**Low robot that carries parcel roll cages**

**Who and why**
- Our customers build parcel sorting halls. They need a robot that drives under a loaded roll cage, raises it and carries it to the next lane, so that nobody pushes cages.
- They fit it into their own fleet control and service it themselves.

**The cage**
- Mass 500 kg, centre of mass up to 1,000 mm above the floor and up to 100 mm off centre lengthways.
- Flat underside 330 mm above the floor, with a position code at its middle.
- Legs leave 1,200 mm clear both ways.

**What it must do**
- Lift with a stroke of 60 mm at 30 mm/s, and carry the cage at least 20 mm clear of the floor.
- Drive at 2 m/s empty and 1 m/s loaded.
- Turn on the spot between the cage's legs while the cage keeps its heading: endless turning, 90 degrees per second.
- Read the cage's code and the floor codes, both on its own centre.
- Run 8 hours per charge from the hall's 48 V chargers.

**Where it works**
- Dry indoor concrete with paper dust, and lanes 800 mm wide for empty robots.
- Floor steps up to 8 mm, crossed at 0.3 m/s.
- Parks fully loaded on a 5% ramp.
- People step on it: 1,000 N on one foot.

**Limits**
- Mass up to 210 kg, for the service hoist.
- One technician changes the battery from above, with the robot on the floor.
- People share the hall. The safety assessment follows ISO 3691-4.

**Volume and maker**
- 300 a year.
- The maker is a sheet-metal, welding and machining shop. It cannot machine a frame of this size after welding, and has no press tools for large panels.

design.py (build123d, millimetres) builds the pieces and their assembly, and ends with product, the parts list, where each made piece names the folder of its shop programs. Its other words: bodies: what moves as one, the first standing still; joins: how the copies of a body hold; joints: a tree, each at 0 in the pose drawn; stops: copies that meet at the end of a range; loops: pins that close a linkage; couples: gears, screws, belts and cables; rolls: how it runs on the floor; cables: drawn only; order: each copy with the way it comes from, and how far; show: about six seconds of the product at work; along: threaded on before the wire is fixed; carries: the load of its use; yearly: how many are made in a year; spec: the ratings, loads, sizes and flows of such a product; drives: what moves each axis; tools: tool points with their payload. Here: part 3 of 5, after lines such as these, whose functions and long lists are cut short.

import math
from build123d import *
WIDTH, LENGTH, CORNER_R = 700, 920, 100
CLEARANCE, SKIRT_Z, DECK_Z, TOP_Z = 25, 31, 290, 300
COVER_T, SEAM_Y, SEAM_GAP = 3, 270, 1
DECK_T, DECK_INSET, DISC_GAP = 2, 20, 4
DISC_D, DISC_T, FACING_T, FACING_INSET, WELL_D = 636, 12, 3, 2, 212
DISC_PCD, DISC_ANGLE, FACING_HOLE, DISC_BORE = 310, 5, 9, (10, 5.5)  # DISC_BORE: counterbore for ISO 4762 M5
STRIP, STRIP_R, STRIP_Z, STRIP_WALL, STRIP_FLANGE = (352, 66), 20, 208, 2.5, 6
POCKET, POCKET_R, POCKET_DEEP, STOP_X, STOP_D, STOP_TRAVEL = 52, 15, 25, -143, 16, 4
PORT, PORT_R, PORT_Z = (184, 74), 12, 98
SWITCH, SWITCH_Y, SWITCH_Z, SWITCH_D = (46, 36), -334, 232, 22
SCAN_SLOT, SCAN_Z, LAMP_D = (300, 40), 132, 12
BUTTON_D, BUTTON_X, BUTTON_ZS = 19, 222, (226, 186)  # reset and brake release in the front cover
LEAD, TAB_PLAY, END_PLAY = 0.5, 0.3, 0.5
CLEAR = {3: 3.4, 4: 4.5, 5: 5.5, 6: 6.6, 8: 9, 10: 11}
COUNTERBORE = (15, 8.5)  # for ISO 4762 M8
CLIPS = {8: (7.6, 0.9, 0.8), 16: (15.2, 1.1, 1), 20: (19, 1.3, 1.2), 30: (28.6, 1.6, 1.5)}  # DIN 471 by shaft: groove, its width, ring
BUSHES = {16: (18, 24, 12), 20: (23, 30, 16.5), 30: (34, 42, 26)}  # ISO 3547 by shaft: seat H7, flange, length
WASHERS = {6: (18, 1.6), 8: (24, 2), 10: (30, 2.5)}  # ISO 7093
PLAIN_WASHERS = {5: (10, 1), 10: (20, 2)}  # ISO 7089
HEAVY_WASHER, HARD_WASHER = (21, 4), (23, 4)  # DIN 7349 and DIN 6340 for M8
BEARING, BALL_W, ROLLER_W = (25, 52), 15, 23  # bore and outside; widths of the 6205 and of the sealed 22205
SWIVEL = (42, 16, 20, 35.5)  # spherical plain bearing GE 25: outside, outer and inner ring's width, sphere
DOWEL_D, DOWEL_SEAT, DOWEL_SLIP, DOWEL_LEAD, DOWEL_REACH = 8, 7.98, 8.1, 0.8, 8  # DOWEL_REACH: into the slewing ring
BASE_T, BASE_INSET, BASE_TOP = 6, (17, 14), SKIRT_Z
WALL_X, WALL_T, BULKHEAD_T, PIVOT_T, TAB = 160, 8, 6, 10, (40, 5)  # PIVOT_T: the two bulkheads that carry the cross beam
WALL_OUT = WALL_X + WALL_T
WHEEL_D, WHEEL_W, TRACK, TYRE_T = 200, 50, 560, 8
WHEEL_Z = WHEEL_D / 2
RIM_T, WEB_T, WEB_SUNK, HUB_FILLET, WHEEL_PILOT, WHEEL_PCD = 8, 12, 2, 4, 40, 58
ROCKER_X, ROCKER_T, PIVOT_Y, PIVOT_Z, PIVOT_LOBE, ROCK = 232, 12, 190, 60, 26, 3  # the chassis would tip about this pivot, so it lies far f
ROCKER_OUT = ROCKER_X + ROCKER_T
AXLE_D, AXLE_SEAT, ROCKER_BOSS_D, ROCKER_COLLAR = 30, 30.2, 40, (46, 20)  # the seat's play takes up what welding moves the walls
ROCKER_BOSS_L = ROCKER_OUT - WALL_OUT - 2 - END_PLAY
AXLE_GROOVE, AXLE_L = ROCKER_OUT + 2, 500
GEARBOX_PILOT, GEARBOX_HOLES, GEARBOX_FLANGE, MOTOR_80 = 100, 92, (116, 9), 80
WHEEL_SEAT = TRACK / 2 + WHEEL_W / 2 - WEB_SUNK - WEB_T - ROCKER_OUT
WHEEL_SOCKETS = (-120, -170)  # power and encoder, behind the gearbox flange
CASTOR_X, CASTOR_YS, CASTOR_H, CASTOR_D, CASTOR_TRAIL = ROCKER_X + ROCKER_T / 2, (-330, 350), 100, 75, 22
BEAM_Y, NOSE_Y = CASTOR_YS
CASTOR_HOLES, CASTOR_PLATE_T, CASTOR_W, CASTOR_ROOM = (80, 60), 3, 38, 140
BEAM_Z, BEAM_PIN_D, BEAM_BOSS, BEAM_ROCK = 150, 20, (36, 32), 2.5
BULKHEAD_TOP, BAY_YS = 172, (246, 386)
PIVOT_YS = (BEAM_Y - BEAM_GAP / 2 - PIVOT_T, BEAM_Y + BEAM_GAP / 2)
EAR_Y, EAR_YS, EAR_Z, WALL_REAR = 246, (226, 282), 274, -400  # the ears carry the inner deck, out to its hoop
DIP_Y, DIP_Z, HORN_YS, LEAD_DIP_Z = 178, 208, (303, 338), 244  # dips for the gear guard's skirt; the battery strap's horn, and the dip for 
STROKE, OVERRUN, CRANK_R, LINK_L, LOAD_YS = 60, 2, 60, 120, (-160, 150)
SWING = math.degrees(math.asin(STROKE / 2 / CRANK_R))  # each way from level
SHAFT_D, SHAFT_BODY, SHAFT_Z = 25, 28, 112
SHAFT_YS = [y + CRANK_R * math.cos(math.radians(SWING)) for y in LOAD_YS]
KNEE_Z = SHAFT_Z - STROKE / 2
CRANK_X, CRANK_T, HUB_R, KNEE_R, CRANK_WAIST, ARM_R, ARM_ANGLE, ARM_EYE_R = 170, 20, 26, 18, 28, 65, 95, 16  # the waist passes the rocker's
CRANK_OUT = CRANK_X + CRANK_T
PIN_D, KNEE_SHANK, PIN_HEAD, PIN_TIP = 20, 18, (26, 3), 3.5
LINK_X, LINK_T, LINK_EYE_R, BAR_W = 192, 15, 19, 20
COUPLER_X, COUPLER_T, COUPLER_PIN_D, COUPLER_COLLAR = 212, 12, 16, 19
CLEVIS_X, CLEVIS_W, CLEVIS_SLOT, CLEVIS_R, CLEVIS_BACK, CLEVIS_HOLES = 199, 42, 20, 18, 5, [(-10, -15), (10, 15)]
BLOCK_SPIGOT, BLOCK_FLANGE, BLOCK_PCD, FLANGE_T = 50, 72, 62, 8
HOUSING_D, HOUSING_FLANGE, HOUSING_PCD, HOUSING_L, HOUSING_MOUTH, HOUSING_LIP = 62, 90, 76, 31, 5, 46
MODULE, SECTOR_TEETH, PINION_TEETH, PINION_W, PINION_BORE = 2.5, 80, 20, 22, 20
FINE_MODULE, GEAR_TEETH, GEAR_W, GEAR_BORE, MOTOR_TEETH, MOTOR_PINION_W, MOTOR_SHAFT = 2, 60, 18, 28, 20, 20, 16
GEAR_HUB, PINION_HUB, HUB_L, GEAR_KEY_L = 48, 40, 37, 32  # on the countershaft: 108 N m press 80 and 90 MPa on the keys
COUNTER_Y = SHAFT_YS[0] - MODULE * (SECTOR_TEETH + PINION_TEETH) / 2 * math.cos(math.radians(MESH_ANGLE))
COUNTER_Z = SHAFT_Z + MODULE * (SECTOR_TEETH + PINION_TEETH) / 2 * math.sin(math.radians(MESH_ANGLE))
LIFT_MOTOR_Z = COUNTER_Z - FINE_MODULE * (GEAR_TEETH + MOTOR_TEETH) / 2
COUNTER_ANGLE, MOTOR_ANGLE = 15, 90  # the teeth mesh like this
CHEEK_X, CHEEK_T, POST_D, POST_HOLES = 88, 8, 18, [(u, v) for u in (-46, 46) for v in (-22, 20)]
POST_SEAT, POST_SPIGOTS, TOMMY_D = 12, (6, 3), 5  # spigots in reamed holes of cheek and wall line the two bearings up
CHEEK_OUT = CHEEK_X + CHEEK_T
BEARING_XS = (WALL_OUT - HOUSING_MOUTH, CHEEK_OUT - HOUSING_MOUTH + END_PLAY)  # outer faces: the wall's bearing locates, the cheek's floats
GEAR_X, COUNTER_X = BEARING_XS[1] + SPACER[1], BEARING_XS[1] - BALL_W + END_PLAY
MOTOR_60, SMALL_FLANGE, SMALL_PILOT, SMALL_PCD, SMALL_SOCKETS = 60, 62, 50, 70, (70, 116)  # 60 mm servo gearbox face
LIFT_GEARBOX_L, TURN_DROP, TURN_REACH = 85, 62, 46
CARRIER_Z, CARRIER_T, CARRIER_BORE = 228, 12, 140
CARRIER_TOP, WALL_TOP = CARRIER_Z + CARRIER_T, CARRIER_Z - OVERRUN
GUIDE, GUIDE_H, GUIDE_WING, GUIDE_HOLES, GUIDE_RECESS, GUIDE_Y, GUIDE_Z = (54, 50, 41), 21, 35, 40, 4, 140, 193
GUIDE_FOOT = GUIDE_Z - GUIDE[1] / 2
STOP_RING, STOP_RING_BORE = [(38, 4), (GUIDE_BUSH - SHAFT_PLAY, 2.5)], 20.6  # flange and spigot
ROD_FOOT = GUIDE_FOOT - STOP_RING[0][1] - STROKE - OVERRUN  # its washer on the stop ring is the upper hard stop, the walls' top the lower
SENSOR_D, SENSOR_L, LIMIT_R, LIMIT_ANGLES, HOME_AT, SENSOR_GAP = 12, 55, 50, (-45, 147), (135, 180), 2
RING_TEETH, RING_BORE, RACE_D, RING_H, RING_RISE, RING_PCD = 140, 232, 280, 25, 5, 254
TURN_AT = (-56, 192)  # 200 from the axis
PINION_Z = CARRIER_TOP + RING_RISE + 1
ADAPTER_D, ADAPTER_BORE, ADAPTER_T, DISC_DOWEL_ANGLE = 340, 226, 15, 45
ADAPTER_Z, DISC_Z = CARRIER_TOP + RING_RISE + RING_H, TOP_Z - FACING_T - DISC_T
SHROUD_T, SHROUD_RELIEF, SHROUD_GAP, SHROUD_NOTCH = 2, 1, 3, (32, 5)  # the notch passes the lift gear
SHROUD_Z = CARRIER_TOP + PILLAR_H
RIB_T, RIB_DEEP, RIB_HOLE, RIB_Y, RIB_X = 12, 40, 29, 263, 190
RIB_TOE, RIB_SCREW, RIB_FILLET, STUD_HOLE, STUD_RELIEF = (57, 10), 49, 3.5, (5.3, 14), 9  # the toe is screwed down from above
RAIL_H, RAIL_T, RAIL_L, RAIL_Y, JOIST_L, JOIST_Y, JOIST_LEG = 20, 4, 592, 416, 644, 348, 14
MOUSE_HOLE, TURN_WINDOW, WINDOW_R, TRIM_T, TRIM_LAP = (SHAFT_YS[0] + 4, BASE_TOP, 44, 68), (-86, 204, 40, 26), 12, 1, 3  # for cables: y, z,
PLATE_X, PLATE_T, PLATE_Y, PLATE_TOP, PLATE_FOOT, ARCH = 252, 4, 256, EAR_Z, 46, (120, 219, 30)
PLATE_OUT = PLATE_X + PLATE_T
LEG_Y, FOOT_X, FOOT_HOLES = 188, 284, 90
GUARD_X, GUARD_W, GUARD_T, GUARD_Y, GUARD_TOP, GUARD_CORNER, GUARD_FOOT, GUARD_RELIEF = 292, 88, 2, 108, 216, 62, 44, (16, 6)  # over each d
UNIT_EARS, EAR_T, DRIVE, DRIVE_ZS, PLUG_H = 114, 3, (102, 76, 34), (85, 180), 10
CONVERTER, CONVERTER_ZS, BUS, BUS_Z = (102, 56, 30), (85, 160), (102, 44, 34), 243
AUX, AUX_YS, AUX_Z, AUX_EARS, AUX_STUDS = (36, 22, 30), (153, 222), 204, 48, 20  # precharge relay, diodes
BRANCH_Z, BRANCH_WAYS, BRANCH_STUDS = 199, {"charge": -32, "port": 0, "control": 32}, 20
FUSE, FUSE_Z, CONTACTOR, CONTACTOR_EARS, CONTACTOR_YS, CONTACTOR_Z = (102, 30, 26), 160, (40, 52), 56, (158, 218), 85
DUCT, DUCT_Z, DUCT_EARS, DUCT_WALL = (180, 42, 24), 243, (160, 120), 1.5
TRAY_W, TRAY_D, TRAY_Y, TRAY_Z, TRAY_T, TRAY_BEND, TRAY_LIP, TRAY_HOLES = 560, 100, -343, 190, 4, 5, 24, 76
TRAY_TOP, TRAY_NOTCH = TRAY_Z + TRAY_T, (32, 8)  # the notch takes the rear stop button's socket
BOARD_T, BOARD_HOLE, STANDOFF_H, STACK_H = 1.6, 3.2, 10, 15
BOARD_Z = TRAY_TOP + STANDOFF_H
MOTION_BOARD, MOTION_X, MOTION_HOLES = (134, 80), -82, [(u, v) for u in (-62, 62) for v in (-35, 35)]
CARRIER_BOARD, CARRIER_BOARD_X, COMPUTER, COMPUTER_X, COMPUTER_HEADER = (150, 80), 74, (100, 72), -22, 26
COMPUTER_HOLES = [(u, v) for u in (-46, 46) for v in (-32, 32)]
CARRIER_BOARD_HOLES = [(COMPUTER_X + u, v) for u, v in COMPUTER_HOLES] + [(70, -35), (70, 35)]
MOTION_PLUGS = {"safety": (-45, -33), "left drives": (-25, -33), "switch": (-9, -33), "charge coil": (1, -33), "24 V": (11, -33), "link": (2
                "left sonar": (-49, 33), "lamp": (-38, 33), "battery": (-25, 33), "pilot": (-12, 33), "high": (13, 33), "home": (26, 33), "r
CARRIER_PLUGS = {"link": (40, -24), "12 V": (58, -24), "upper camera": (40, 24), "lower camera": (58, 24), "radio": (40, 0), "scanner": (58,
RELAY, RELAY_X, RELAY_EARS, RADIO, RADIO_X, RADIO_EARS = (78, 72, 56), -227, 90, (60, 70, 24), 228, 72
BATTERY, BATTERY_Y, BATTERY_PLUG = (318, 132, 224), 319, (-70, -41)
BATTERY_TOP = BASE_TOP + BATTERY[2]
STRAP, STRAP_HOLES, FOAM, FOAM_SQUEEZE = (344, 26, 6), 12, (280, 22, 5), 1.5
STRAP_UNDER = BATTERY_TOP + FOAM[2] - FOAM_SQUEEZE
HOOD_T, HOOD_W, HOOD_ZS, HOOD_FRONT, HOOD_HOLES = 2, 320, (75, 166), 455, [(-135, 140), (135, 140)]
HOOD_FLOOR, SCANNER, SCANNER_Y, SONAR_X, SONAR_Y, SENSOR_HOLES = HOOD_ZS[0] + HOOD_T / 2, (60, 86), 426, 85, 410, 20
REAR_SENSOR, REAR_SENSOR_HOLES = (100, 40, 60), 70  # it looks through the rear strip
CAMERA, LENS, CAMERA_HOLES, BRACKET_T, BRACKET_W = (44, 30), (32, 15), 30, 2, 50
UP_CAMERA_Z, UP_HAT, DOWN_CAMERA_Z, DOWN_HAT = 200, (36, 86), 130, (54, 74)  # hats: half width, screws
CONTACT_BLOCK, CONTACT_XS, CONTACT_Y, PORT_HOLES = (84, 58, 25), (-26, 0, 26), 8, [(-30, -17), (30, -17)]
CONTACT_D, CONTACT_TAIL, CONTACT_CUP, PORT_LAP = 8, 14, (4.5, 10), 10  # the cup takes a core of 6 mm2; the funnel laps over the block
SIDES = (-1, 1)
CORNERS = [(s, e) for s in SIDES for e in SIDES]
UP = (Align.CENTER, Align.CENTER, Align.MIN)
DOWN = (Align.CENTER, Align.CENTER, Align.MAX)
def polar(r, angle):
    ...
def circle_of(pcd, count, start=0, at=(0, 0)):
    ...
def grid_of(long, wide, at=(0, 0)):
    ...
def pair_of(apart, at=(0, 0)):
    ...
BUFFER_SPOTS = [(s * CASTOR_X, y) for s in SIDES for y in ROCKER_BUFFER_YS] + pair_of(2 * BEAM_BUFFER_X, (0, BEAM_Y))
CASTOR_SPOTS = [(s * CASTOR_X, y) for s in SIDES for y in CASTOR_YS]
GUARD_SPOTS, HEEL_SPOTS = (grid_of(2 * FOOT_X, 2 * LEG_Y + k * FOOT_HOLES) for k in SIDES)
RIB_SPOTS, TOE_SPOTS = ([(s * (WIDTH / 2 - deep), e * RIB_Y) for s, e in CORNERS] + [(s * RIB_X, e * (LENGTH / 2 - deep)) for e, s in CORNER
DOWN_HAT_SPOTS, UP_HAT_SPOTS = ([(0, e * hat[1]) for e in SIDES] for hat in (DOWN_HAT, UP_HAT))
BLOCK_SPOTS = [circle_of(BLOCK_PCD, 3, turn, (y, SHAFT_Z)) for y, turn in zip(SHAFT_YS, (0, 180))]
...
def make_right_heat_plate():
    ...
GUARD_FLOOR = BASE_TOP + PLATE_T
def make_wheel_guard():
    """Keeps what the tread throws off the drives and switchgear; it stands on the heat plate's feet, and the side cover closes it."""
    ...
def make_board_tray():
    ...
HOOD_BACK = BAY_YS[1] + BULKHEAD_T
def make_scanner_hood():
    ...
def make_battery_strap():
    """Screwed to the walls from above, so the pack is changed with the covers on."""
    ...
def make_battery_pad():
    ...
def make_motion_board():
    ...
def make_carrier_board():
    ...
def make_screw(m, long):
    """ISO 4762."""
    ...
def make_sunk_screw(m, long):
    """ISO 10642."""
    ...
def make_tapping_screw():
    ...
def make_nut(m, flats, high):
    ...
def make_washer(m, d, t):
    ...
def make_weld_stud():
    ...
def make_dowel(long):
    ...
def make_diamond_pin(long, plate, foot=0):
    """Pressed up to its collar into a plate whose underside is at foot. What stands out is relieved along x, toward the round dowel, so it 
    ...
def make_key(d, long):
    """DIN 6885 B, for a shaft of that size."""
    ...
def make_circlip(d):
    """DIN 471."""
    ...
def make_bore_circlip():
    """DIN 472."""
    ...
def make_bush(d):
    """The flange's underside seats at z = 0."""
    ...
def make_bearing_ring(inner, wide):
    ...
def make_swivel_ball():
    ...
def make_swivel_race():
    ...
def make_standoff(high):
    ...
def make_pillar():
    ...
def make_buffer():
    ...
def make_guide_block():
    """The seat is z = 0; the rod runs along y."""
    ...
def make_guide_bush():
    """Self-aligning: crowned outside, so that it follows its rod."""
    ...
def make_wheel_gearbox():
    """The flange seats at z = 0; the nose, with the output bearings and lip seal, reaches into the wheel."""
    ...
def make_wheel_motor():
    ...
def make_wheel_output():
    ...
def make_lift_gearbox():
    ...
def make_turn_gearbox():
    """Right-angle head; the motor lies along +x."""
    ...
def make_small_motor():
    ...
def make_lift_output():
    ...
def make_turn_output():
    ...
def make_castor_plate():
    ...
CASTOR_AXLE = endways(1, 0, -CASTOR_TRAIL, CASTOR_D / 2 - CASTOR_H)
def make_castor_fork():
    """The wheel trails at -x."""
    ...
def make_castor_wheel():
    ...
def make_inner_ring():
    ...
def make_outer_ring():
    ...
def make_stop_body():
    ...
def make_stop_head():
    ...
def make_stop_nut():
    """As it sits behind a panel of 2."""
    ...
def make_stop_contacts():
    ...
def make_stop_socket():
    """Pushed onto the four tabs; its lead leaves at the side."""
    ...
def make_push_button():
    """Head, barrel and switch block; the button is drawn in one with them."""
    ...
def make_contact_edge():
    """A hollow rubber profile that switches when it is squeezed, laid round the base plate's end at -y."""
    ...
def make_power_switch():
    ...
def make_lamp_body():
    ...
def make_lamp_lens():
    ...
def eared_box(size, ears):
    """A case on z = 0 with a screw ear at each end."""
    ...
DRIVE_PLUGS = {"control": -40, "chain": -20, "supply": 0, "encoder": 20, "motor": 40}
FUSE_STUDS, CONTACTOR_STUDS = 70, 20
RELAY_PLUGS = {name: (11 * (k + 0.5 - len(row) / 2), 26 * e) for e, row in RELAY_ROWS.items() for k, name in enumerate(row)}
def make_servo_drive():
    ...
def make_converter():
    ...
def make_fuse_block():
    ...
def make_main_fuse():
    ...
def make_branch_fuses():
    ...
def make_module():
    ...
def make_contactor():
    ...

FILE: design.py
def make_cable_duct():
    long, wide, high = DUCT
    with BuildPart() as duct:
        Box(long, wide, high, align=UP)
        with Locations((0, 0, DUCT_WALL)):
            Box(long, wide - 2 * DUCT_WALL, high - 2 * DUCT_WALL, align=UP, mode=Mode.SUBTRACT)
            Box(long, wide - 16, high, align=UP, mode=Mode.SUBTRACT)
        with Locations((0, 0, 8)):
            with GridLocations(20, 0, 8, 1):
                Box(5, wide, high, align=UP, mode=Mode.SUBTRACT)
        add(holes(CLEAR[4], [spot for apart in DUCT_EARS for spot in pair_of(apart)]), mode=Mode.SUBTRACT)
    return duct.part


def make_edge_trim(window):
    """A rubber channel round a wall's cable window; at the mouse hole it ends on the base plate."""
    _, z, wide, high = window
    with BuildPart() as trim:
        with BuildSketch(Plane.XY.offset(-TRIM_T)):
            RectangleRounded(wide + 2 * TRIM_LAP, high + 2 * TRIM_LAP, WINDOW_R + TRIM_LAP)
            RectangleRounded(wide - 2 * TRIM_T, high - 2 * TRIM_T, WINDOW_R - TRIM_T, mode=Mode.SUBTRACT)
        extrude(amount=WALL_T + 2 * TRIM_T)
        with BuildSketch():
            Rectangle(2 * wide, 2 * high)
            RectangleRounded(wide, high, WINDOW_R, mode=Mode.SUBTRACT)
        extrude(amount=WALL_T, mode=Mode.SUBTRACT)
        if z == BASE_TOP:
            split(bisect_by=Plane.ZX)
    return trim.part


def make_safety_controller():
    with BuildPart() as relay:
        add(eared_box(RELAY, RELAY_EARS))
        with Locations(*[(u, v, RELAY[2]) for u, v in RELAY_PLUGS.values()]):
            Box(9, 10, 12, align=UP)
    return relay.part


def make_radio():
    with BuildPart() as radio:
        add(eared_box(RADIO, RADIO_EARS))
        with Locations(*[(RADIO[0] / 2 - 8, e * 24, RADIO[2]) for e in SIDES]):
            Cone(4.5, 3, 56, align=UP)  # aerials
    return radio.part


def make_computer():
    """Board, processor sink, network sockets, and underneath the header that plugs into the carrier board."""
    with BuildPart() as computer:
        Box(*COMPUTER, BOARD_T, align=UP)
        with Locations((-8, 0, BOARD_T)):
            Box(48, 44, 4, align=UP)
            with GridLocations(0, 6, 1, 8):
                Box(48, 2, 16, align=UP)
        with Locations((COMPUTER[0] / 2 - 11, 0, BOARD_T)):
            with GridLocations(0, 18, 1, 2):
                Box(22, 16, 13.5, align=UP)
        with Locations((0, COMPUTER_HEADER, 0)):
            Box(26, 5, STACK_H - 8.6, align=DOWN)
        add(holes(BOARD_HOLE, COMPUTER_HOLES), mode=Mode.SUBTRACT)
    return computer.part


def make_battery():
    with BuildPart() as pack:
        Box(*BATTERY, align=UP)
        fillet(pack.edges().filter_by(Axis.Z), 12)
        chamfer(pack.edges().group_by(Axis.Z)[0], 7)
        with Locations((*BATTERY_PLUG, BATTERY[2])):
            Box(44, 32, 16, align=UP)  # power plug
        with Locations((BATTERY_PLUG[0], -BATTERY_PLUG[1], BATTERY[2])):
            Box(24, 16, 12, align=UP)  # plug of the management board
        with Locations(*[(40, e * 42, BATTERY[2]) for e in SIDES]):
            Box(100, 22, 40, mode=Mode.SUBTRACT)  # hand holds
    return pack.part


def make_camera():
    """Its back is z = 0; the ring light lies round the lens, the plug on +x."""
    with BuildPart() as camera:
        Box(CAMERA[0], CAMERA[0], CAMERA[1], align=UP)
        fillet(camera.edges().filter_by(Axis.Z), 4)
        Cylinder(LENS[0] / 2, CAMERA[1] + LENS[1], align=UP)
        with Locations((0, 0, CAMERA[1] + LENS[1])):
            Cone(5, 8, 3, align=DOWN, mode=Mode.SUBTRACT)
            with PolarLocations(12, 8):
                Cylinder(1.6, 2, mode=Mode.SUBTRACT)
        with Locations((CAMERA[0] / 2, 0, 12)):
            Box(12, 12, 10)
        with GridLocations(CAMERA_HOLES, 0, 2, 1):
            Cylinder(1.5, 8, align=UP, mode=Mode.SUBTRACT)
    return camera.part


def make_scanner():
    with BuildPart() as scanner:
        Box(SCANNER[0], SCANNER[0], 42, align=UP)
        fillet(scanner.edges().filter_by(Axis.Z), 8)
        with Locations((0, 0, 42)):
            Cone(28, 24, SCANNER[1] - 48, align=UP)
        with Locations((0, 0, SCANNER[1])):
            Cylinder(25, 6, align=DOWN)
        with GridLocations(SENSOR_HOLES, 0, 2, 1):
            Cylinder(1.5, 8, align=UP, mode=Mode.SUBTRACT)
    return scanner.part

def make_rear_sensor():
    """Its back is z = 0."""
    with BuildPart() as sensor:
        Box(*REAR_SENSOR, align=UP)
        fillet(sensor.edges().filter_by(Axis.Z), 5)
        with Locations((0, 0, REAR_SENSOR[2])):
            Box(REAR_SENSOR[0] - 16, REAR_SENSOR[1] - 14, 2, mode=Mode.SUBTRACT)  # window
        with GridLocations(REAR_SENSOR_HOLES, 0, 2, 1):
            Cylinder(2, 8, align=UP, mode=Mode.SUBTRACT)
    return sensor.part


def make_sonar():
    with BuildPart() as sonar:
        Box(32, 24, 68, align=UP)
        fillet(sonar.edges().filter_by(Axis.Y), 3)
        with Locations(endways(1, 12, 0, SCAN_Z - HOOD_FLOOR)):
            Cylinder(9, 10, align=UP)
        with GridLocations(SENSOR_HOLES, 0, 2, 1):
            Cylinder(1.5, 8, align=UP, mode=Mode.SUBTRACT)
    return sonar.part


def make_proximity_sensor():
    """Its face is z = 0."""
    with BuildPart() as sensor:
        Cylinder(SENSOR_D / 2, SENSOR_L - 10, align=DOWN)
        Cylinder(5, SENSOR_L, align=DOWN)
    return sensor.part


# ---------------------------------------------------------------- places
def geared(x, y, z, angle=0):
    """In the plane of the lift's gears: z looks left, x to the rear, and angle lifts it."""
    return facing(-1, x, y, z) * at(turn=angle)


def on(place, spots, z=0):
    return [place * at(u, v, z) for u, v in spots]


def on_plate(s, y, z):
    """On a heat plate's outer face; x runs forward."""
    return outward(s, PLATE_OUT, y, z) * at(turn=90 - 90 * s)


ENDS = [at(), at(turn=180)]
STRIP_AT = [end * endways(-1, -LENGTH / 2, 0, STRIP_Z) for end in ENDS]
STOP_AT = [place * at(STOP_X, 0, -POCKET_DEEP) for place in STRIP_AT]
SIDE_AT = [end * at(-WIDTH / 2) for end in ENDS]
RIB_AT = [at(x, y, 0, turn) * endways(-1, RIB_T / 2, -RIB_HOLE) for (x, y), turn in zip(RIB_SPOTS, (0, 0, 180, 180, 90, 90, 270, 270))]
JOIST_AT, RAIL_AT = ([endways(e, e * (y - RAIL_T / 2), 0, DECK_Z - DECK_T) for e in SIDES] for y in (JOIST_Y, RAIL_Y))
FRONT_LAMP_AT = ENDS[1] * LAMP_AT
PORT_AT = endways(-1, COVER_T - LENGTH / 2, 0, PORT_Z)
CONTACT_BLOCK_AT = endways(-1, PIVOT_YS[0], 0, PORT_Z)
CONTACT_AT = on(CONTACT_BLOCK_AT, CONTACT_SPOTS, -CONTACT_TAIL)
FRONT_BUTTON_AT = [ENDS[1] * place for place in BUTTON_AT]
GEARBOX_AT = [outward(s, ROCKER_OUT, 0, WHEEL_Z) * at(turn=90 - 90 * s) for s in SIDES]
CASTOR_AT = [at(x, y, CASTOR_H, 90 * (y > 0)) for x, y in CASTOR_SPOTS]
FORK_AT = [at(x, y, CASTOR_H, 90) for x, y in CASTOR_SPOTS]
SHAFT_AT = [geared(CROSS_L / 2, y, SHAFT_Z, -SWING) for y in SHAFT_YS]
CRANK_AT = [SHAFT_AT[e > 0] * at(z=CROSS_KEYS[s < 0] - CRANK_T / 2) for s, e in CORNERS]
SWIVEL_AT = [outward(s, CRANK_X - SWIVEL[2] / 2, SHAFT_YS[e > 0], SHAFT_Z) for s, e in CORNERS]
STATIONS = [(s, y) for s in SIDES for y in LOAD_YS]
ARM_REACH, ARM_RISE = polar(ARM_R, ARM_ANGLE - SWING)
ARM_YS, ARM_Z, PIN_Z = [y - ARM_REACH for y in SHAFT_YS], SHAFT_Z + ARM_RISE, KNEE_Z + LINK_L
COUNTER_AT = geared(-COUNTER_X, COUNTER_Y, COUNTER_Z, COUNTER_ANGLE)
HOUSING_XS = (WALL_OUT, CHEEK_OUT)
CHEEK_AT = geared(-CHEEK_X, COUNTER_Y, LIFT_MOTOR_Z)
LIFT_MOTOR_AT = CHEEK_AT * at(z=-LIFT_GEARBOX_L)
LIFT_OUT_AT = CHEEK_AT * at(turn=MOTOR_ANGLE)
LIFT_TIP = GEAR_X - CHEEK_X + MOTOR_PINION_W
TURN_BOX_AT = at(*TURN_AT, CARRIER_Z)
TURN_MOTOR_AT = TURN_BOX_AT * facing(-1, TURN_REACH, 0, -TURN_DROP) * at(turn=180)
MESH_WAY = math.degrees(math.atan2(TURN_AT[1], TURN_AT[0]))
TURN_OUT_AT = TURN_BOX_AT * at(turn=MESH_WAY + 180 + 180 / PINION_TEETH + (MESH_WAY - DISC_ANGLE) * RING_TEETH / PINION_TEETH)
TURN_TIP = PINION_Z - CARRIER_Z + PINION_W
SHAFT_END_AT = [COUNTER_AT * at(z=COUNTER_L + END_PLAY), COUNTER_AT * under(z=-END_PLAY)]
ROLLER_AT, BALL_AT = (geared(wide - x, COUNTER_Y, COUNTER_Z) for wide, x in zip((ROLLER_W, BALL_W), BEARING_XS))
TABLE_AT = at(turn=DISC_ANGLE)
RING_DOWEL_AT, DISC_DOWEL_AT = on(at(), RING_DOWELS, CARRIER_Z), on(TABLE_AT, DISC_DOWELS, ADAPTER_Z - DOWEL_REACH)
SENSOR_AT = [outward(1, CRANK_X - SENSOR_GAP, y, z) for y, z in LIMIT_SPOTS] + [at(*HOME_AT, DISC_Z - 6 - SENSOR_GAP)]
CAMERA_AT = [under(z=DOWN_CAMERA_Z), at(z=UP_CAMERA_Z)]
DRIVE_AT = [on_plate(s, -LEG_Y, z) for s in SIDES for z in DRIVE_ZS]  # left wheel, lift, right wheel, turntable
CONVERTER_AT = [on_plate(1, LEG_Y, z) for z in CONVERTER_ZS]  # 12 V, 24 V
CONTACTOR_AT = [on_plate(-1, y, CONTACTOR_Z) for y in CONTACTOR_YS]  # charging, main
BUS_AT = [on_plate(s, LEG_Y, BUS_Z) for s in SIDES]
FUSE_AT = on_plate(-1, LEG_Y, FUSE_Z)
TRAY_AT = at(0, TRAY_Y, TRAY_Z)
MOTION_AT, CARRIER_BOARD_AT = at(MOTION_X, TRAY_Y, BOARD_Z), at(CARRIER_BOARD_X, TRAY_Y, BOARD_Z)
COMPUTER_AT = CARRIER_BOARD_AT * at(COMPUTER_X, 0, BOARD_T + STACK_H)
RELAY_AT, RADIO_AT = at(RELAY_X, TRAY_Y, TRAY_TOP), at(RADIO_X, TRAY_Y, TRAY_TOP)
REAR_SENSOR_AT = endways(-1, TRAY_Y - (TRAY_D + TRAY_T) / 2, 0, STRIP_Z)
BATTERY_AT = at(0, BATTERY_Y, BASE_TOP)

if __name__ == "__main__":
    screw = {size: make_screw(*size) for size in [(3, 6), (3, 8), (4, 6), (4, 8), (4, 10), (4, 12), (5, 8), (5, 16), (5, 30), (5, 40), (6, 10), (6, 12), (6, 16), (6, 20),
                                                  (8, 12), (8, 16), (8, 20), (8, 25), (10, 20), (10, 30)]}
    sunk = {size: make_sunk_screw(*size) for size in [(5, 16), (5, 20), (8, 20)]}
    bush = {d: make_bush(d) for d in BUSHES}
    clip = {d: make_circlip(d) for d in CLIPS}
    washer, plain_washer = ({m: make_washer(m, *size) for m, size in sizes.items()} for sizes in (WASHERS, PLAIN_WASHERS))
    side_cover, rib, joist, strip, pad, boss = make_side_cover(), make_cover_rib(), make_deck_joist(), make_strip(), make_castor_pad(), make_rocker_boss()
    rail, trim, edge, wheel_guard, heavy_washer = make_deck_rail(), make_edge_trim(MOUSE_HOLE), make_contact_edge(), make_wheel_guard(), make_washer(8, *HEAVY_WASHER)
    swivel_race, swivel_ball, button, module = make_swivel_race(), make_swivel_ball(), make_push_button(), make_module()
    pivot_bulkhead, bay_bulkhead, rocker, hub, tyre = make_pivot_bulkhead(), make_bay_bulkhead(), make_rocker(), make_wheel_hub(), make_tyre()
    block, housing, cross_shaft, plain_crank, link, coupler = make_bush_block(), make_bearing_housing(), make_cross_shaft(), make_crank(), make_upper_link(), make_coupler()
    knee_pin, coupler_pin, top_pin, clevis, rod, guide = make_knee_pin(), make_coupler_pin(), make_top_pin(), make_clevis(), make_guide_rod(), make_guide_block()
    guide_bush, stop_ring, hard_washer, pillar = make_guide_bush(), make_stop_ring(), make_washer(8, *HARD_WASHER), make_pillar()
    spacer, post, contact, small_motor = make_gear_spacer(), make_cheek_post(), make_contact_pin(), make_small_motor()
    gearbox, motor, output = make_wheel_gearbox(), make_wheel_motor(), make_wheel_output()
    castor, fork, castor_wheel, buffer = make_castor_plate(), make_castor_fork(), make_castor_wheel(), make_buffer()
    drive, converter, fuse_block, contactor, duct = make_servo_drive(), make_converter(), make_fuse_block(), make_contactor(), make_cable_duct()
    camera, sonar, sensor, standoff, stack = make_camera(), make_sonar(), make_proximity_sensor(), make_standoff(STANDOFF_H), make_standoff(STACK_H)
    stud, tapping, crank_key, gear_key = make_weld_stud(), make_tapping_screw(), make_key(SHAFT_D, CRANK_T), make_key(GEAR_BORE, GEAR_KEY_L)

    assembly = Compound(children=[
        # covers
        ENDS[0] * make_rear_cover(),  # Rear cover-1
        ENDS[1] * make_front_cover(),  # Front cover-1
        *[place * side_cover for place in SIDE_AT],  # Side cover
        *[place * rib for place in RIB_AT],  # Cover rib
        *[at(x, y, SKIRT_Z + RIB_TOE[1]) * plain_washer[5] for x, y in TOE_SPOTS],  # Rib washer
        *[at(x, y, SKIRT_Z + RIB_TOE[1] + PLAIN_WASHERS[5][1]) * screw[5, 16] for x, y in TOE_SPOTS],  # Rib screw
        *[end * edge for end in ENDS],  # Contact edge
        at(z=DECK_Z - DECK_T) * make_deck(),  # Deck-1
        *[under(x, y, DECK_Z - DECK_T) * stud for x, y in RIB_SPOTS],  # Deck stud
        at(z=EAR_Z + DECK_T) * make_deck_hoop(),  # Deck hoop-1
        at(z=EAR_Z) * make_inner_deck(),  # Inner deck-1
        *[place * joist for place in JOIST_AT],  # Deck joist
        *[place * rail for place in RAIL_AT],  # Deck rail
        *[at(x, y, EAR_Z + DECK_T) * screw[4, 10] for x, y in DECK_SPOTS],  # Deck screw
        *[place * strip for place in STRIP_AT],  # Strip
        *[place * make_stop_body() for place in STOP_AT],  # Stop button
        *[place * make_stop_head() for place in STOP_AT],  # Stop head
        *[place * at(z=2 - STRIP_WALL) * make_stop_nut() for place in STOP_AT],  # Stop nut
        *[place * make_stop_contacts() for place in STOP_AT],  # Stop contacts
        *[place * make_stop_socket() for place in STOP_AT],  # Stop socket
        FRONT_BUTTON_AT[0] * button,  # Reset button-1
        FRONT_BUTTON_AT[0] * under(z=-COVER_T) * make_nut(BUTTON_D, 22, 3),  # Reset nut-1
        FRONT_BUTTON_AT[1] * button,  # Release button-1
        FRONT_BUTTON_AT[1] * under(z=-COVER_T) * make_nut(BUTTON_D, 22, 3),  # Release nut-1
        SWITCH_AT * make_power_switch(),  # Power switch-1
        SWITCH_AT * under(z=-COVER_T) * make_nut(SWITCH_D, 27, 4),  # Switch nut-1
        FRONT_LAMP_AT * make_lamp_body(),  # Lamp-1
        FRONT_LAMP_AT * make_lamp_lens(),  # Lamp lens-1
        FRONT_LAMP_AT * under(z=-COVER_T) * make_nut(LAMP_D, 18, 6),  # Lamp nut-1
        # charging port
        PORT_AT * make_port_funnel(),  # Port funnel-1
        CONTACT_BLOCK_AT * make_contact_block(),  # Contact block-1
        *[place * contact for place in CONTACT_AT],  # Contact pin
        *[place * at(z=CONTACT_GROOVE + 0.1, turn=180) * clip[CONTACT_D] for place in CONTACT_AT],  # Contact clip
        *[place * screw[5, 30] for place in on(CONTACT_BLOCK_AT, PORT_HOLES, CONTACT_BLOCK[2])],  # Port screw
        # chassis
        at(z=CLEARANCE) * make_base_plate(),  # Base plate-1
        outward(-1, WALL_X) * make_left_wall(),  # Left wall-1
        outward(1, WALL_X) * make_right_wall(),  # Right wall-1
        *[endways(-1, y + PIVOT_T) * pivot_bulkhead for y in PIVOT_YS],  # Pivot bulkhead
        *[endways(1, y) * bay_bulkhead for y in BAY_YS],  # Bay bulkhead
        *[at(x, y, BASE_TOP) * buffer for x, y in BUFFER_SPOTS],  # Buffer
        *[outward(s, WALL_X, *MOUSE_HOLE[:2]) * trim for s in SIDES],  # Edge trim
        outward(1, WALL_X, *TURN_WINDOW[:2]) * make_edge_trim(TURN_WINDOW),  # Grommet-1
        # rockers and drive wheels
        facing(1, -AXLE_L / 2, PIVOT_Y, PIVOT_Z) * make_rocker_axle(),  # Rocker axle-1
        *[outward(s, AXLE_GROOVE + 0.1, PIVOT_Y, PIVOT_Z) * clip[AXLE_D] for s in SIDES],  # Axle clip
        *[facing(1, s * CASTOR_X - ROCKER_T / 2) * rocker for s in SIDES],  # Rocker
        *[outward(s, ROCKER_OUT - ROCKER_BOSS_L, PIVOT_Y, PIVOT_Z) * boss for s in SIDES],  # Rocker boss
        *[place * bush[AXLE_D] for s in SIDES for place in (inward(s, ROCKER_OUT - ROCKER_BOSS_L, PIVOT_Y, PIVOT_Z), outward(s, ROCKER_OUT, PIVOT_Y, PIVOT_Z))],  # Rocker bush
        *[place * gearbox for place in GEARBOX_AT],  # Wheel gearbox
        *[place * motor for place in GEARBOX_AT],  # Wheel motor
        *[place * output for place in GEARBOX_AT],  # Wheel output
        *[place * screw[8, 20] for unit in GEARBOX_AT for place in on(unit, grid_of(GEARBOX_HOLES, GEARBOX_HOLES), GEARBOX_FLANGE[1])],  # Gearbox screw
        *[place * at(z=WHEEL_SEAT - HUB_FLOOR) * hub for place in GEARBOX_AT],  # Wheel hub
        *[outward(s, TRACK / 2, 0, WHEEL_Z) * tyre for s in SIDES],  # Tyre
        *[place * screw[8, 25] for unit in GEARBOX_AT for place in on(unit, circle_of(WHEEL_PCD, 6), WHEEL_SEAT + WEB_T)],  # Wheel screw
        # cross beam and castors
        endways(-1, BEAM_Y + ROCKER_T / 2) * make_cross_beam(),  # Cross beam-1
        endways(-1, BEAM_Y + BEAM_BOSS[1] / 2, 0, BEAM_Z) * make_beam_boss(),  # Beam boss-1
        *[endways(e, BEAM_Y + e * BEAM_BOSS[1] / 2, 0, BEAM_Z) * bush[BEAM_PIN_D] for e in SIDES],  # Beam bush
        endways(1, PIVOT_YS[0] - PIN_HEAD[1], 0, BEAM_Z) * make_beam_pin(),  # Beam pin-1
        endways(1, PIVOT_YS[0] + BEAM_GRIP + 0.1, 0, BEAM_Z) * clip[BEAM_PIN_D],  # Beam clip-1
        *[place * pad for place in CASTOR_AT],  # Castor pad
        *[place * castor for place in CASTOR_AT],  # Castor plate
        *[place * fork for place in FORK_AT],  # Castor fork
        *[place * CASTOR_AXLE * castor_wheel for place in FORK_AT],  # Castor wheel
        *[place * under() * screw[8, 12] for unit in CASTOR_AT for place in on(unit, grid_of(*CASTOR_HOLES), -CASTOR_PLATE_T)],  # Castor screw
        # lift linkage
        *[outward(s, WALL_X - FLANGE_T, SHAFT_YS[e > 0], SHAFT_Z) * at(turn=180 * (s == e)) * block for s, e in CORNERS],  # Bush block
        *[inward(s, WALL_X - FLANGE_T, y, z) * screw[5, 16] for s, e in CORNERS for y, z in BLOCK_SPOTS[e > 0]],  # Block screw
        *[place * swivel_race for place in SWIVEL_AT],  # Swivel race
        *[place * swivel_ball for place in SWIVEL_AT],  # Swivel ball
        *[place * cross_shaft for place in SHAFT_AT],  # Cross shaft
        *[place * key_seat(SHAFT_D, CRANK_T / 2) * crank_key for place in CRANK_AT],  # Crank key
        CRANK_AT[0] * make_sector_crank(),  # Sector crank-1
        *[place * plain_crank for place in CRANK_AT[1:]],  # Crank
        *[outward(s, CRANK_OUT, SHAFT_YS[e > 0], SHAFT_Z) * washer[10] for s, e in CORNERS],  # Crank washer
        *[outward(s, CRANK_OUT + WASHERS[10][1], SHAFT_YS[e > 0], SHAFT_Z) * screw[10, 20] for s, e in CORNERS],  # Crank screw
        *[outward(s, CRANK_X, y, KNEE_Z) * knee_pin for s, y in STATIONS],  # Knee pin
        *[outward(s, CRANK_X + KNEE_GROOVE + 0.1, y, KNEE_Z) * clip[PIN_D] for s, y in STATIONS],  # Knee clip
        *[outward(s, CRANK_X, ARM_YS[e > 0], ARM_Z) * coupler_pin for s, e in CORNERS],  # Coupler pin
        *[outward(s, CRANK_X + COUPLER_GROOVE + 0.1, ARM_YS[e > 0], ARM_Z) * clip[COUPLER_PIN_D] for s, e in CORNERS],  # Coupler clip
        *[inward(s, LINK_X + LINK_T, y, KNEE_Z + LINK_L / 2) * at(turn=90) * link for s, y in STATIONS],  # Upper link
        *[inward(s, LINK_X, y, z) * bush[PIN_D] for s, y in STATIONS for z in (KNEE_Z, PIN_Z)],  # Link bush
        *[inward(s, COUPLER_X + COUPLER_T, sum(ARM_YS) / 2, ARM_Z) * coupler for s in SIDES],  # Coupler
        *[inward(s, COUPLER_X, ARM_YS[e > 0], ARM_Z) * bush[COUPLER_PIN_D] for s, e in CORNERS],  # Coupler bush
        # lift gears
        *[geared(HOUSING_L - x, COUNTER_Y, COUNTER_Z) * housing for x in HOUSING_XS],  # Bearing housing
        *[inward(-1, x - WALL_T - FLANGE_T, y, z) * screw[6, 16] for x in HOUSING_XS for y, z in HOUSING_SPOTS],  # Housing screw
        ROLLER_AT * make_bearing_ring(False, ROLLER_W),  # Roller bearing outer-1
        ROLLER_AT * make_bearing_ring(True, ROLLER_W),  # Roller bearing inner-1
        BALL_AT * make_bearing_ring(False, BALL_W),  # Bearing outer-1
        BALL_AT * make_bearing_ring(True, BALL_W),  # Bearing inner-1
        geared(-BEARING_XS[0] - 0.1, COUNTER_Y, COUNTER_Z) * make_bore_circlip(),  # Bearing clip-1
        COUNTER_AT * make_countershaft(),  # Countershaft-1
        *[geared(-x, COUNTER_Y, COUNTER_Z) * spacer for x in BEARING_XS],  # Gear spacer
        COUNTER_AT * at(z=GEAR_X - COUNTER_X) * make_lift_gear(),  # Lift gear-1
        COUNTER_AT * at(z=CRANK_X - COUNTER_X) * make_sector_pinion(),  # Sector pinion-1
        *[COUNTER_AT * key_seat(d, z) * gear_key for d, z, _ in COUNTER_KEYS],  # Gear key
        *[place * washer[10] for place in SHAFT_END_AT],  # Shaft washer
        *[place * at(z=WASHERS[10][1]) * screw[10, 20] for place in SHAFT_END_AT],  # Shaft screw
        CHEEK_AT * make_gear_cheek(),  # Gear cheek-1
        *[place * post for place in on(CHEEK_AT, POST_HOLES, CHEEK_T - POST_SPIGOTS[0])],  # Cheek post
        *[outward(-1, WALL_OUT, y, z) * sunk[8, 20] for y, z in POST_SPOTS],  # Post screw
        *[place * under() * heavy_washer for place in on(CHEEK_AT, POST_HOLES)],  # Cheek washer
        *[place * under() * screw[8, 20] for place in on(CHEEK_AT, POST_HOLES, -HEAVY_WASHER[1])],  # Cheek screw
        CHEEK_AT * make_lift_gearbox(),  # Lift gearbox-1
        LIFT_MOTOR_AT * small_motor,  # Lift motor-1
        LIFT_OUT_AT * make_lift_output(),  # Lift output-1
        *[place * sunk[5, 16] for place in on(CHEEK_AT, circle_of(SMALL_PCD, 4, 45), CHEEK_T)],  # Lift motor screw
        LIFT_OUT_AT * at(z=GEAR_X - CHEEK_X) * make_motor_pinion(),  # Motor pinion-1
        LIFT_OUT_AT * key_seat(MOTOR_SHAFT, LIFT_TIP - 8) * make_key(MOTOR_SHAFT, 16),  # Motor key-1
        LIFT_OUT_AT * at(z=LIFT_TIP) * washer[6],  # Motor washer-1
        LIFT_OUT_AT * at(z=LIFT_TIP + WASHERS[6][1]) * screw[6, 16],  # Motor end screw-1
        # carrier and guides
        at(z=CARRIER_Z) * make_carrier(),  # Carrier-1
        *[facing(1, s * CLEVIS_X, y, PIN_Z) * clevis for s, y in STATIONS],  # Clevis
        *[at(x, y, CARRIER_TOP) * screw[6, 20] for x, y in CLEVIS_SPOTS],  # Clevis screw
        *[inward(s, CLEVIS_X + CLEVIS_W / 2 + PIN_HEAD[1], y, PIN_Z) * top_pin for s, y in STATIONS],  # Top pin
        *[inward(s, CLEVIS_X + CLEVIS_W / 2 - TOP_GRIP - 0.1, y, PIN_Z) * clip[PIN_D] for s, y in STATIONS],  # Top clip
        *[inward(s, WALL_X, e * GUIDE_Y, GUIDE_Z) * guide for s, e in CORNERS],  # Guide block
        *[at(x, y, GUIDE_Z) * guide_bush for x, y in ROD_SPOTS],  # Guide bush
        *[at(x, y, GUIDE_FOOT - STOP_RING[0][1]) * stop_ring for x, y in ROD_SPOTS],  # Stop ring
        *[inward(s, WALL_X - GUIDE_WING, y, z) * screw[5, 40] for s, e in CORNERS for y, z in GUIDE_SPOTS[e > 0]],  # Guide screw
        *[at(x, y, ROD_FOOT) * rod for x, y in ROD_SPOTS],  # Guide rod
        *[under(x, y, ROD_FOOT) * hard_washer for x, y in ROD_SPOTS],  # Rod washer
        *[at(x, y, CARRIER_TOP) * plain_washer[10] for x, y in ROD_SPOTS],  # Carrier washer
        *[under(x, y, ROD_FOOT - HARD_WASHER[1]) * screw[8, 16] for x, y in ROD_SPOTS],  # Rod screw
        *[at(x, y, CARRIER_TOP + PLAIN_WASHERS[10][1]) * screw[10, 30] for x, y in ROD_SPOTS],  # Carrier screw
        *[place * sensor for place in SENSOR_AT[:2]],  # Limit sensor
        SENSOR_AT[2] * sensor,  # Home sensor-1
        *[place * make_nut(SENSOR_D, 18, 6) for place in [inward(1, WALL_X, y, z) for y, z in LIMIT_SPOTS] + [at(*HOME_AT, CARRIER_TOP)]],  # Sensor nut
        # turntable
        TURN_BOX_AT * make_turn_gearbox(),  # Turn gearbox-1
        TURN_MOTOR_AT * small_motor,  # Turn motor-1

        TURN_OUT_AT * make_turn_output(),  # Turn output-1
        *[at(x, y, CARRIER_TOP) * sunk[5, 20] for x, y in TURN_SPOTS],  # Turn motor screw
        TURN_OUT_AT * at(z=PINION_Z - CARRIER_Z) * make_pinion(),  # Pinion-1
        TURN_OUT_AT * key_seat(PINION_BORE, TURN_TIP - 10) * make_key(PINION_BORE, 20),  # Pinion key-1
        TURN_OUT_AT * at(z=TURN_TIP) * washer[8],  # End washer-1
        TURN_OUT_AT * at(z=TURN_TIP + WASHERS[8][1]) * screw[8, 16],  # End screw-1
        *[at(x, y, CARRIER_TOP) * pillar for x, y in SHROUD_SPOTS],  # Gear guard standoff
        at(z=SHROUD_Z) * make_gear_guard(),  # Gear guard-1
        *[at(x, y, SHROUD_Z + SHROUD_T) * screw[4, 10] for x, y in SHROUD_SPOTS],  # Gear guard screw
        at(z=CARRIER_TOP) * make_inner_ring(),  # Inner ring-1
        TABLE_AT * at(z=CARRIER_TOP + RING_RISE) * make_outer_ring(),  # Outer ring-1
        RING_DOWEL_AT[0] * make_dowel(20),  # Ring dowel-1
        RING_DOWEL_AT[1] * make_diamond_pin(20, CARRIER_T),  # Ring diamond pin-1
        *[at(x, y, CARRIER_TOP + RING_H - COUNTERBORE[1]) * screw[8, 25] for x, y in RING_SPOTS],  # Ring screw
        TABLE_AT * at(z=ADAPTER_Z) * make_ring_adapter(),  # Ring adapter-1
        DISC_DOWEL_AT[0] * make_dowel(30),  # Disc dowel-1
        DISC_DOWEL_AT[1] * at(turn=DISC_DOWEL_ANGLE) * make_diamond_pin(30, ADAPTER_T, DOWEL_REACH),  # Disc diamond pin-1
        *[place * screw[8, 20] for place in on(TABLE_AT, ADAPTER_SPOTS, DISC_Z - COUNTERBORE[1])],  # Adapter screw
        TABLE_AT * at(z=DISC_Z) * make_disc(),  # Disc-1
        *[place * screw[5, 16] for place in on(TABLE_AT, DISC_SPOTS, DISC_Z + DISC_T - DISC_BORE[1])],  # Disc screw
        TABLE_AT * under(*HOME_SPOT, DISC_Z) * screw[6, 10],  # Home target-1
        TABLE_AT * at(z=TOP_Z - FACING_T) * make_disc_facing(),  # Disc facing-1
        at(z=CARRIER_TOP) * make_well_liner(),  # Well liner-1
        *[under(x, y, CARRIER_Z) * tapping for x, y in LINER_SPOTS],  # Liner screw
        # cameras and sensors
        at(z=BASE_TOP) * make_lower_bracket(),  # Lower bracket-1
        under(z=CARRIER_Z) * make_upper_bracket(),  # Upper bracket-1
        *[place * screw[5, 8] for place in on(at(z=BASE_TOP), DOWN_HAT_SPOTS, BRACKET_T) + on(under(z=CARRIER_Z), UP_HAT_SPOTS, BRACKET_T)],  # Bracket screw
        *[place * camera for place in CAMERA_AT],  # Camera
        *[place * under() * screw[3, 8] for unit in CAMERA_AT for place in on(unit, pair_of(CAMERA_HOLES), -BRACKET_T)],  # Camera screw
        at() * make_scanner_hood(),  # Scanner hood-1
        *[endways(1, HOOD_BACK + HOOD_T, x, z) * screw[5, 8] for x, z in HOOD_HOLES],  # Hood screw
        at(0, SCANNER_Y, HOOD_FLOOR) * make_scanner(),  # Laser scanner-1
        *[at(s * SONAR_X, SONAR_Y, HOOD_FLOOR) * sonar for s in SIDES],  # Ultrasonic sensor
        *[under(x, y, HOOD_FLOOR - HOOD_T) * screw[3, 8] for x, y in HOOD_FLOOR_SPOTS],  # Sensor screw
        REAR_SENSOR_AT * make_rear_sensor(),  # Rear sensor-1
        *[place * under() * screw[4, 10] for place in on(REAR_SENSOR_AT, pair_of(REAR_SENSOR_HOLES), -TRAY_T)],  # Rear sensor screw
        # power
        BATTERY_AT * make_battery(),  # Battery-1
        at(0, BATTERY_Y, STRAP_UNDER) * make_battery_strap(),  # Battery strap-1
        under(0, BATTERY_Y, STRAP_UNDER) * make_battery_pad(),  # Battery pad-1
        *[at(x, BATTERY_Y + y, STRAP_UNDER + STRAP[2]) * screw[4, 12] for x, y in STRAP_SPOTS],  # Strap screw
        outward(-1, PLATE_X) * make_left_heat_plate(),  # Left heat plate-1
        outward(1, PLATE_X) * make_right_heat_plate(),  # Right heat plate-1
        *[at(x, y, BASE_TOP + PLATE_T) * screw[6, 10] for x, y in HEEL_SPOTS],  # Foot screw
        *[at(s * GUARD_X, turn=90 - 90 * s) * wheel_guard for s in SIDES],  # Wheel guard
        *[at(x, y, GUARD_FLOOR + GUARD_T) * screw[6, 12] for x, y in GUARD_SPOTS],  # Wheel guard screw
        *[place * drive for place in DRIVE_AT[::2]],  # Wheel drive
        *[place * drive for place in DRIVE_AT[1::2]],  # Servo drive
        CONVERTER_AT[0] * converter,  # Converter 12 V-1
        CONVERTER_AT[1] * converter,  # Converter 24 V-1
        *[place * fuse_block for place in BUS_AT],  # Fuse block
        FUSE_AT * make_main_fuse(),  # Main fuse-1
        on_plate(-1, LEG_Y, BRANCH_Z) * make_branch_fuses(),  # Branch fuses-1
        on_plate(1, AUX_YS[0], AUX_Z) * module,  # Precharge relay-1
        on_plate(1, AUX_YS[1], AUX_Z) * module,  # Diode module-1
        *[place * contactor for place in CONTACTOR_AT],  # Contactor
        *[outward(s, PLATE_OUT + EAR_T, y, z) * screw[4, 8] for s in SIDES for y, z in UNIT_SPOTS[s]],  # Unit screw
        *[place * duct for s in SIDES for place in (outward(s, PLATE_OUT, 0, DUCT_Z), inward(s, PLATE_X, 0, DUCT_Z))],  # Cable duct
        *[way(s, x, y, z) * screw[4, 6] for s in SIDES for way, x, spots in zip((outward, inward), (PLATE_OUT + DUCT_WALL, PLATE_X - DUCT_WALL), DUCT_SPOTS) for y, z in spots],  # Duct screw
        # control
        TRAY_AT * make_board_tray(),  # Board tray-1
        *[place * screw[4, 10] for place in on(TRAY_AT, TRAY_SPOTS, TRAY_T)],  # Tray screw
        *[place * standoff for place in on(TRAY_AT, STANDOFF_SPOTS, TRAY_T)],  # Standoff
        MOTION_AT * make_motion_board(),  # Motion board-1
        CARRIER_BOARD_AT * make_carrier_board(),  # Carrier board-1
        *[place * stack for place in on(CARRIER_BOARD_AT, CARRIER_BOARD_HOLES[:4], BOARD_T)],  # Stacking standoff
        COMPUTER_AT * make_computer(),  # Computer-1
        *[place * screw[3, 6] for place in on(MOTION_AT, MOTION_HOLES, BOARD_T) + on(CARRIER_BOARD_AT, CARRIER_BOARD_HOLES[4:], BOARD_T) + on(COMPUTER_AT, COMPUTER_HOLES, BOARD_T)],  # Board screw
        RELAY_AT * make_safety_controller(),  # Safety controller-1
        RADIO_AT * make_radio(),  # Radio-1
        *[place * screw[4, 8] for place in on(TRAY_AT, TRAY_UNIT_SPOTS, TRAY_T + EAR_T)],  # Module screw
    ])


# ---------------------------------------------------------------- cables
BEND = 3.4  # in diameters
RED, LOOM, POWER, ENCODER, SIGNAL, SAFETY = "#c0281e plastic", "black rubber", "#e8741a plastic", "#2f8f4e plastic", "#8a8d92 plastic", "#e8c51c plastic"
PLUG_X, STUD_X, FUSE_X = PLATE_OUT + DRIVE[2] + PLUG_H, PLATE_OUT + CONTACTOR[1] - 5, PLATE_OUT + FUSE[2] + 6
CONVERTER_X, BUS_REAR, BUS_FRONT = PLATE_OUT + CONVERTER[2] + 5, LEG_Y - BUS[0] / 2, LEG_Y + BUS[0] / 2
DEEP_LANE, HIGH_LANE, INNER_LANES = PLATE_OUT + 10, PLATE_OUT + 18, [PLATE_X - 8, PLATE_X - 14, PLATE_X - 20]  # in the ducts
FLOOR_Y, FLOOR_ZS, DUCT_END = -(GUARD_Y + ARCH[0]) / 2 - 0.5, [BASE_TOP + high for high in (11, 18, 24, 30)], DUCT[0] / 2 + 28  # between wheel guard and heat plate
JACK_Z, RELAY_Z = BOARD_Z + BOARD_T + 7, TRAY_TOP + RELAY[2] + 8
PACK_X, PACK_Y, PACK_Z = BATTERY_PLUG[0], BATTERY_Y + BATTERY_PLUG[1], BATTERY_TOP + 10
LEAD_YS = (EAR_YS[1] + 6, HORN_YS[0] - 6)  # the pack's leads, in the left wall's dip
NOSE_RUN_Y, NOSE_RUN_Z = HOOD_BACK + 8, HOOD_ZS[1] + 8  # on the scanner's hood, in front of the battery bay
STOP_Y, PIN_END_Y, CONTACT_Z = LENGTH / 2 - POCKET_DEEP - 35, PIVOT_YS[0] + CONTACT_TAIL, PORT_Z + CONTACT_Y
FUSE_YS = [LEG_Y + k * FUSE_STUDS / 2 for k in SIDES]
PRECHARGE_YS, DIODE_YS = ([y + k * AUX_STUDS / 2 for k in SIDES] for y in AUX_YS)
WAY_YS, WAY_ZS = {name: LEG_Y + u for name, u in BRANCH_WAYS.items()}, [BRANCH_Z + k * BRANCH_STUDS / 2 for k in SIDES]
STUD_YS, STUD_TOP = [y + k * CONTACTOR_STUDS / 2 for y in CONTACTOR_YS for k in SIDES], CONTACTOR_Z + 6
JACKS = {**{("motion", name): (MOTION_X + u, TRAY_Y + v) for name, (u, v) in MOTION_PLUGS.items()}, **{("carrier", name): (CARRIER_BOARD_X + u, TRAY_Y + v) for name, (u, v) in CARRIER_PLUGS.items()}}


def cable(d, finish, *route):
    """A run through corner points, which are rounded; the name of a body stands before the points that move with it."""
    body, bodies, points = "frame", [], []
    for item in route:
        if isinstance(item, str):
            body = item
        else:
            bodies.append(body)
            points.append(Vector(item))
    legs = [b - a for a, b in zip(points, points[1:])]
    cuts = [0] + [max(BEND * d * math.tan(math.radians(a.get_angle(b)) / 2), d) for a, b in zip(legs, legs[1:])] + [0]
    through = []
    for k, leg in enumerate(legs):
        way, spare = leg.normalized(), leg.length - cuts[k] - cuts[k + 1]
        ends = [(k, cuts[k]), (k + 1, leg.length - cuts[k + 1])] if spare > 2 else [(k, leg.length * cuts[k] / (cuts[k] + cuts[k + 1]))]
        through += [[bodies[n], [round(v, 1) for v in points[k] + way * far], [round(v, 3) for v in way]] for n, far in ends]
    return {"d": d, "finish": finish, "through": through}


def pair(*route):
    """Two single cores side by side."""
    return [cable(1.6, finish, *[Vector(point) + Vector(way, way, 0) * 1.2 for point in route]) for way, finish in zip(SIDES, (RED, LOOM))]


def mirrored_run(*left):
    return [*left, *[(-x, y, z) for x, y, z in left[::-1]]]


def jack(board, name, z):
    """Down from the height z into a plug of a board."""
    return (*JACKS[board, name], z), (*JACKS[board, name], JACK_Z)


def drive_plug(s, level, name, x):
    """In from x to a plug of the lower (0) or upper (1) drive."""
    return [(s * reach, DRIVE_PLUGS[name] - LEG_Y, DRIVE_ZS[level]) for reach in (x, PLUG_X)]


def relay_plug(name):
    u, v = RELAY_PLUGS[name]
    return RELAY_X + u, TRAY_Y + v + math.copysign(5, v), RELAY_Z


def into_relay(name, y):
    """Straight along y into a plug of the safety controller."""
    return (relay_plug(name)[0], y, RELAY_Z), relay_plug(name)


def side_cables(s):
    """Supply, bus and wheel motor of one side."""
    rocker, socket_y = f"{'left' if s < 0 else 'right'} rocker", -MOTOR_80 / 2 - 8
    power_x, encoder_x = (s * (ROCKER_OUT + z) for z in WHEEL_SOCKETS)
    supplies = [cable(7, LOOM, (s * HIGH_LANE, BUS_REAR, z), (s * HIGH_LANE, -DUCT_END, z), (s * x, -LEG_Y, z), *drive_plug(s, level, "supply", x))
                for level, x, z in ((0, 336, DUCT_Z), (1, 325, DUCT_Z - 13))]
    return [*supplies, cable(5, SIGNAL, *drive_plug(s, 1, "chain", 320)[::-1], *drive_plug(s, 0, "chain", 320)),
            cable(8, POWER, rocker, (power_x, socket_y, WHEEL_Z), (power_x, -78, WHEEL_Z), "frame", (power_x, FLOOR_Y, FLOOR_ZS[0]), (s * 333, FLOOR_Y, FLOOR_ZS[0]), *drive_plug(s, 0, "motor", 333)),
            cable(5, ENCODER, rocker, (encoder_x, socket_y, WHEEL_Z), (encoder_x, -72, WHEEL_Z), "frame", (encoder_x, FLOOR_Y, FLOOR_ZS[1]), (s * 319, FLOOR_Y, FLOOR_ZS[1]), *drive_plug(s, 0, "encoder", 319))]


def lift_cable(d, finish, socket, name, y, z, x):
    start = (LIFT_MOTOR_AT * at(-MOTOR_60 / 2 - 8, 0, -socket)).position
    return cable(d, finish, start, (start.X, y, start.Z), (start.X, y, BASE_TOP + 4), (-20, y, BASE_TOP + 7), (-60, y + 20, z + 8), (-130, FLOOR_Y + 4, z), (-200, FLOOR_Y + 2, z), (-x, FLOOR_Y - 1, z),
                 *drive_plug(-1, 1, name, x))


def turn_cable(d, finish, socket, y, z, *rest):
    start = (TURN_MOTOR_AT * at(-MOTOR_60 / 2 - 8, 0, -socket)).position
    return cable(d, finish, "carrier", start, (start.X, start.Y - 30, start.Z), (start.X, 40, 163), "frame", (start.X, y + 40, z), (start.X, y, z), *rest)


def to_diodes(z, start_z, end_z):
    """From the branch fuses round the front of the battery bay to the diode module."""
    x, y = HIGH_LANE + 4, NOSE_RUN_Y - 3
    return (-x, 262, start_z), (-x, 330, start_z), (-x, y, z), (x, y, z), (x, 330, end_z), (x, 268, end_z), (CONVERTER_X, 252, end_z), (CONVERTER_X, DIODE_YS[1] + 6, end_z)


def wheel_safety(s, name):
    """From a wheel drive's control plug, behind the board tray, to the safety controller."""
    x, y = s * (PLUG_X - 6), -409
    return cable(6, SAFETY, (x, DRIVE_PLUGS["control"] - LEG_Y - 7, DRIVE_ZS[0]), (x, -266, DRIVE_ZS[0]), (x - 8 * s, -266, 160), (x + 8 * s, y, 175), (x + 8 * s, y, RELAY_Z + 1), *into_relay(name, y))


def from_front(s, lane, y, z):
    """Along an inner duct to the board tray."""
    return (s * INNER_LANES[lane], 366, z), (s * INNER_LANES[lane], y, z)


def from_scanner(s, z):
    """In front of the ultrasonic sensor and up beside the hood."""
    return (s * SCANNER[0] / 2, 440, 92), (s * 178, 440, 92), (s * 178, 396, z)


LAMP_TAIL = (FRONT_LAMP_AT * at(z=-24)).position
SWITCH_TAIL = (SWITCH_AT * at(z=-20)).position
RESET_TAIL, RELEASE_TAIL = ((place * at(z=-37)).position for place in FRONT_BUTTON_AT)
LOW_TAIL, HIGH_TAIL = ((place * at(z=-SENSOR_L)).position for place in SENSOR_AT[:2])
HOME_TAIL = (SENSOR_AT[2] * at(z=-SENSOR_L)).position
REAR_SENSOR_TAIL = (REAR_SENSOR_AT * at(-REAR_SENSOR[0] / 2, 8, 20)).position
CAMERA_PLUGS = [(place * at(CAMERA[0] / 2 + 6, 0, 12)).position for place in CAMERA_AT]
